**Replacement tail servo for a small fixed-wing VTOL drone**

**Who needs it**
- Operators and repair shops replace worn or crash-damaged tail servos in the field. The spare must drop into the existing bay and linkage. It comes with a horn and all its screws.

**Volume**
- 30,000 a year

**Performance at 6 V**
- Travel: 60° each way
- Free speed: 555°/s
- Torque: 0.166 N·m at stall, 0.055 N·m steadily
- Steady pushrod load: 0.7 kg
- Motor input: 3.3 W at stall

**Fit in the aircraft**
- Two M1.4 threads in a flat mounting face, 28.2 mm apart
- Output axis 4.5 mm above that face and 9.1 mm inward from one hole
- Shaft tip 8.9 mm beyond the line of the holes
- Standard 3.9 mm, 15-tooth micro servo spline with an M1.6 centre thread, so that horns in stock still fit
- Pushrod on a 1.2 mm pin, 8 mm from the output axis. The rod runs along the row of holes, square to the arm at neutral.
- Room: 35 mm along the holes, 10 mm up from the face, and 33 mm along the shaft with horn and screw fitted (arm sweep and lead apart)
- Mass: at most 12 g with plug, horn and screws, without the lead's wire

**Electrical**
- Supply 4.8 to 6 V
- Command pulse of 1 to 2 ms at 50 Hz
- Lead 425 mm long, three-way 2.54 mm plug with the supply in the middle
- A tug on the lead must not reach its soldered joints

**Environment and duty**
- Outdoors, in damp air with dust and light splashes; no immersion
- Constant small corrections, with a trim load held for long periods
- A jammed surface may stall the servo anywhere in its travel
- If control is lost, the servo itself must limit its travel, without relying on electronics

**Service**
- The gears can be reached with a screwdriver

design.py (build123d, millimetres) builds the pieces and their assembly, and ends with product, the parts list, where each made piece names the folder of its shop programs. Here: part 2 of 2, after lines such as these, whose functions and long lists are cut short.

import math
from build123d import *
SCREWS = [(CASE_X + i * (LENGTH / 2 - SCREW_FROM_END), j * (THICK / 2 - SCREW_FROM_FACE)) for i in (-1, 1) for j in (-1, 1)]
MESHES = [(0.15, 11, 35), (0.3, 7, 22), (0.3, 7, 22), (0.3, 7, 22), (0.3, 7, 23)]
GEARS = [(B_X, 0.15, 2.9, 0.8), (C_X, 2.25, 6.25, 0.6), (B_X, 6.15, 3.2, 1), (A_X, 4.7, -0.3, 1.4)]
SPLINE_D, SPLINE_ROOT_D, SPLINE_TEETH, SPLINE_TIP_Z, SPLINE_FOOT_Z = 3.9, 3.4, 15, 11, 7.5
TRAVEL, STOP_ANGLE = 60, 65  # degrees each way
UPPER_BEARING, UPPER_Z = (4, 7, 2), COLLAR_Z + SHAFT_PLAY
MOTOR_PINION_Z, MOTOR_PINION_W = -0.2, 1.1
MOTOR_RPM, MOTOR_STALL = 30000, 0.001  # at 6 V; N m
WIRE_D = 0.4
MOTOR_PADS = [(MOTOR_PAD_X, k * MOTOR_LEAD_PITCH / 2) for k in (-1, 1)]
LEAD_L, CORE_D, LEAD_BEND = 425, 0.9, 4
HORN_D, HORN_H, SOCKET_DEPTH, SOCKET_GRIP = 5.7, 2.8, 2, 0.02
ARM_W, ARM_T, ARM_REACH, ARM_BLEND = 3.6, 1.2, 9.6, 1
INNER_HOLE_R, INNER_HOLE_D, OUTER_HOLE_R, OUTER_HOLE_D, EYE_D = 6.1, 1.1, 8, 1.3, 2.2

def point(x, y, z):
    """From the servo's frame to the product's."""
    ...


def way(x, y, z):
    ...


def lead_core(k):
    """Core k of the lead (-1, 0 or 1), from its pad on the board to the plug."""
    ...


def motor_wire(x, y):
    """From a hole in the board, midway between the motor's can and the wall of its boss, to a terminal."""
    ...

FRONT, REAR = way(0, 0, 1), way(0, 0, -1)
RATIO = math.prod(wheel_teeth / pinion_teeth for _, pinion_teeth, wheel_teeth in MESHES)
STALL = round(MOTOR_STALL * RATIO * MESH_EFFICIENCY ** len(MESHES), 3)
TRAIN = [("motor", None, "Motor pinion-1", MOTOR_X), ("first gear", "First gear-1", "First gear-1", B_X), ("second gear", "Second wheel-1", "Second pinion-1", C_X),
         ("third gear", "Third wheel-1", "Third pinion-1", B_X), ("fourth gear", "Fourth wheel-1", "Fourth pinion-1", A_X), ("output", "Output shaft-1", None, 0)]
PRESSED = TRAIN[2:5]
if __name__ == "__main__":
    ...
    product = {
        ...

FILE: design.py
        "joins": [
            ["Motor pinion-1", "Motor shaft-1", "press"],
            *[[wheel_copy, pinion_copy, "press"] for _, wheel_copy, pinion_copy, _ in PRESSED],
            ["Potentiometer rotor-1", "Output shaft-1", "press"],
            ["Lower outer ring-1", "Middle case-1", "press"],
            ["Upper outer ring-1", "Front case-1", "press"],
            *[[pin, "Middle case-1", "press"] for pin in ("Stout gear pin-1", "Long gear pin-1", "Short gear pin-1")],
            ["Motor can-1", "Middle case-1", "glue"],
            ["Potentiometer body-1", "Middle case-1", "glue"],
            ["Board-1", "Middle case-1", "press"],
            ["Potentiometer body-1", "Board-1", "solder"],
            *[["Horn-1", insert, "overmould"] for insert in ("Horn seat-1", "Horn eyelet-1")],
            ["Grommet-1", "Rear case-1", "press"],
        ],
        "joints": [
            {"name": "output", "type": "hinge", "on": "frame", "moves": "output", "at": point(0, 0, UPPER_Z), "axis": FRONT, "range": [-TRAVEL, TRAVEL]},
            *[{"name": name, "type": "hinge", "on": "frame", "moves": name, "at": point(x, 0, z), "axis": FRONT}
              for (name, _, _, x), z in zip(TRAIN, [MOTOR_PINION_Z, *((back + end) / 2 for _, back, end, _ in GEARS)])],
        ],
        "couples": [{"follows": TRAIN[k][0], "drive": TRAIN[k + 1][0], "ratio": -MESHES[k][2] / MESHES[k][1], "between": [TRAIN[k][2], TRAIN[k + 1][1]]}
                    for k in reversed(range(len(MESHES)))],
        # Peak is the stall torque and rated a third of it; the speed is without load
        "drives": [{"joint": "output", "by": ["Motor can-1", "Motor shaft-1"], "rated": round(STALL / 3, 3), "peak": STALL, "speed": round(6 * MOTOR_RPM / RATIO)}],
        # The pushrod pulls at the horn's outer hole; the horn is packed loose, so that point is given on the shaft
        "tools": [{"on": "Output shaft-1", "at": point(-OUTER_HOLE_R, 0, SPLINE_TIP_Z + HORN_H - SOCKET_DEPTH - ARM_T / 2), "payload_kg": 0.7}],
        # Supply: 4.8 to 6 V from the aircraft through the plug and the red and black cores, 0.55 A at stall and 1.1 A for an instant on reversing; cutting it stops the drive.
        # Logic: 3.3 V, 5 mA, from the regulator U2 on the board.
        # Signal: a pulse of 1 to 2 ms at 50 Hz on the white core, to the controller U1.
        # Motor: the bridge Q1 to Q4 (1.7 A), whose diagonals U1 switches in turn, by the motor's red and blue leads.
        # Potentiometer: ground, wiper and 3.3 V through its three pins in the board; U1 reads the wiper.
        # U1's program, which closes the loop and cuts the current back in a stall, is not part of this design
        "cables": [
            *[{"d": CORE_D, "finish": f"{colour} plastic", "through": lead_core(k)} for k, colour in ((-1, "black"), (0, "#b4201c"), (1, "white"))],
            *[{"d": WIRE_D, "finish": f"{colour} plastic", "through": motor_wire(*pad)} for pad, colour in zip(MOTOR_PADS, ("red", "blue"))],
        ],
        "order": [
            {"put": ["Middle case-1"]},
            # Both bearings are pressed in by their outer rings
            {"put": ["Lower outer ring-1", "Lower inner ring-1"], "from": REAR, "travel": 10},
            {"put": ["Stout gear pin-1", "Long gear pin-1", "Short gear pin-1"], "from": FRONT, "travel": 12},
            {"group": "motor unit", "steps": [{"put": ["Motor can-1", "Motor shaft-1"]}, {"put": ["Motor pinion-1"], "from": FRONT, "travel": 5}]},
            # The flat of the brush cap is turned toward the board
            {"put": ["@motor unit"], "from": REAR, "travel": 15},
            {"put": ["First gear-1"], "from": FRONT, "travel": 12},
            # Each wheel is pressed on its pinion at the bench, and the train is greased as it goes in
            {"group": "fourth gear", "steps": [{"put": ["Fourth pinion-1"]}, {"put": ["Fourth wheel-1"], "from": FRONT, "travel": 4}]},
            {"group": "second gear", "steps": [{"put": ["Second pinion-1"]}, {"put": ["Second wheel-1"], "from": REAR, "travel": 4}]},
            {"group": "third gear", "steps": [{"put": ["Third pinion-1"]}, {"put": ["Third wheel-1"], "from": FRONT, "travel": 4}]},
            # The fourth wheel is laid in the shaft's neck; the two go down together, on the pin and into the bearing, and lift out again the same way
            {"group": "output pair", "steps": [{"put": ["Output shaft-1"]}, {"put": ["@fourth gear"], "from": way(1, 0, 0), "travel": 5}]},
            {"put": ["@output pair"], "from": FRONT, "travel": 15},
            {"put": ["@second gear"], "from": FRONT, "travel": 10},
            {"put": ["Thrust washer-1"], "from": FRONT, "travel": 10},
            {"put": ["@third gear"], "from": FRONT, "travel": 10},
            {"group": "front unit", "steps": [{"put": ["Front case-1"]}, {"put": ["Upper outer ring-1", "Upper inner ring-1"], "from": REAR, "travel": 10}]},
            {"put": ["@front unit"], "from": FRONT, "travel": 14},
            # The spline's tip stands on an anvil while the rotor is pressed on; the potentiometer centres itself on the stub before its glue sets
            {"put": ["Potentiometer body-1", "Potentiometer rotor-1"], "from": REAR, "travel": 15},
            # All eight joints are soldered on the open back of the seated board; the rear unit waits further out on the lead
            {"put": ["Board-1"], "from": REAR, "travel": 12},
            {"group": "rear unit", "steps": [{"put": ["Rear case-1"]}, {"put": ["Grommet-1"], "from": FRONT, "travel": 10}]},
            {"put": ["@rear unit"], "from": REAR, "travel": 12},
            {"put": [f"Case screw-{k + 1}" for k in range(len(SCREWS))], "from": FRONT, "travel": 22},
            {"group": "horn unit", "steps": [{"put": ["Horn seat-1", "Horn eyelet-1"]}, {"put": ["Horn-1"], "from": [0, 0, 1], "travel": 5}]},
            {"put": ["@horn unit"], "from": [0, 0, 1], "travel": 12},
            {"put": ["Plug-1", "Horn screw-1", "Mounting screw-1", "Mounting screw-2"], "from": [0, 0, 1], "travel": 12},
        ],
        "part_of": "fixed-wing VTOL drone",
        "beside": ["Horn-1", "Horn seat-1", "Horn eyelet-1", "Horn screw-1", "Mounting screw-1", "Mounting screw-2"],
        "show": [
            {"move": {"output": TRAVEL}, "seconds": 1},
            {"move": {"output": -TRAVEL}, "seconds": 1.6},
            {"move": {"output": 30}, "seconds": 1.2},
            {"move": {"output": -15}, "seconds": 0.8},
            {"move": {"output": 8}, "seconds": 0.7},
            {"move": {"output": 0}, "seconds": 0.7},
        ],
        "spec": {
            "grams": 10.9,  # an estimate: servo, plug and pack, without the lead's wire
            "volts": 6,
            "watts": 3.3,
            "loads": [{"joint": "output", "newton_metres": STALL}],
        },
    }
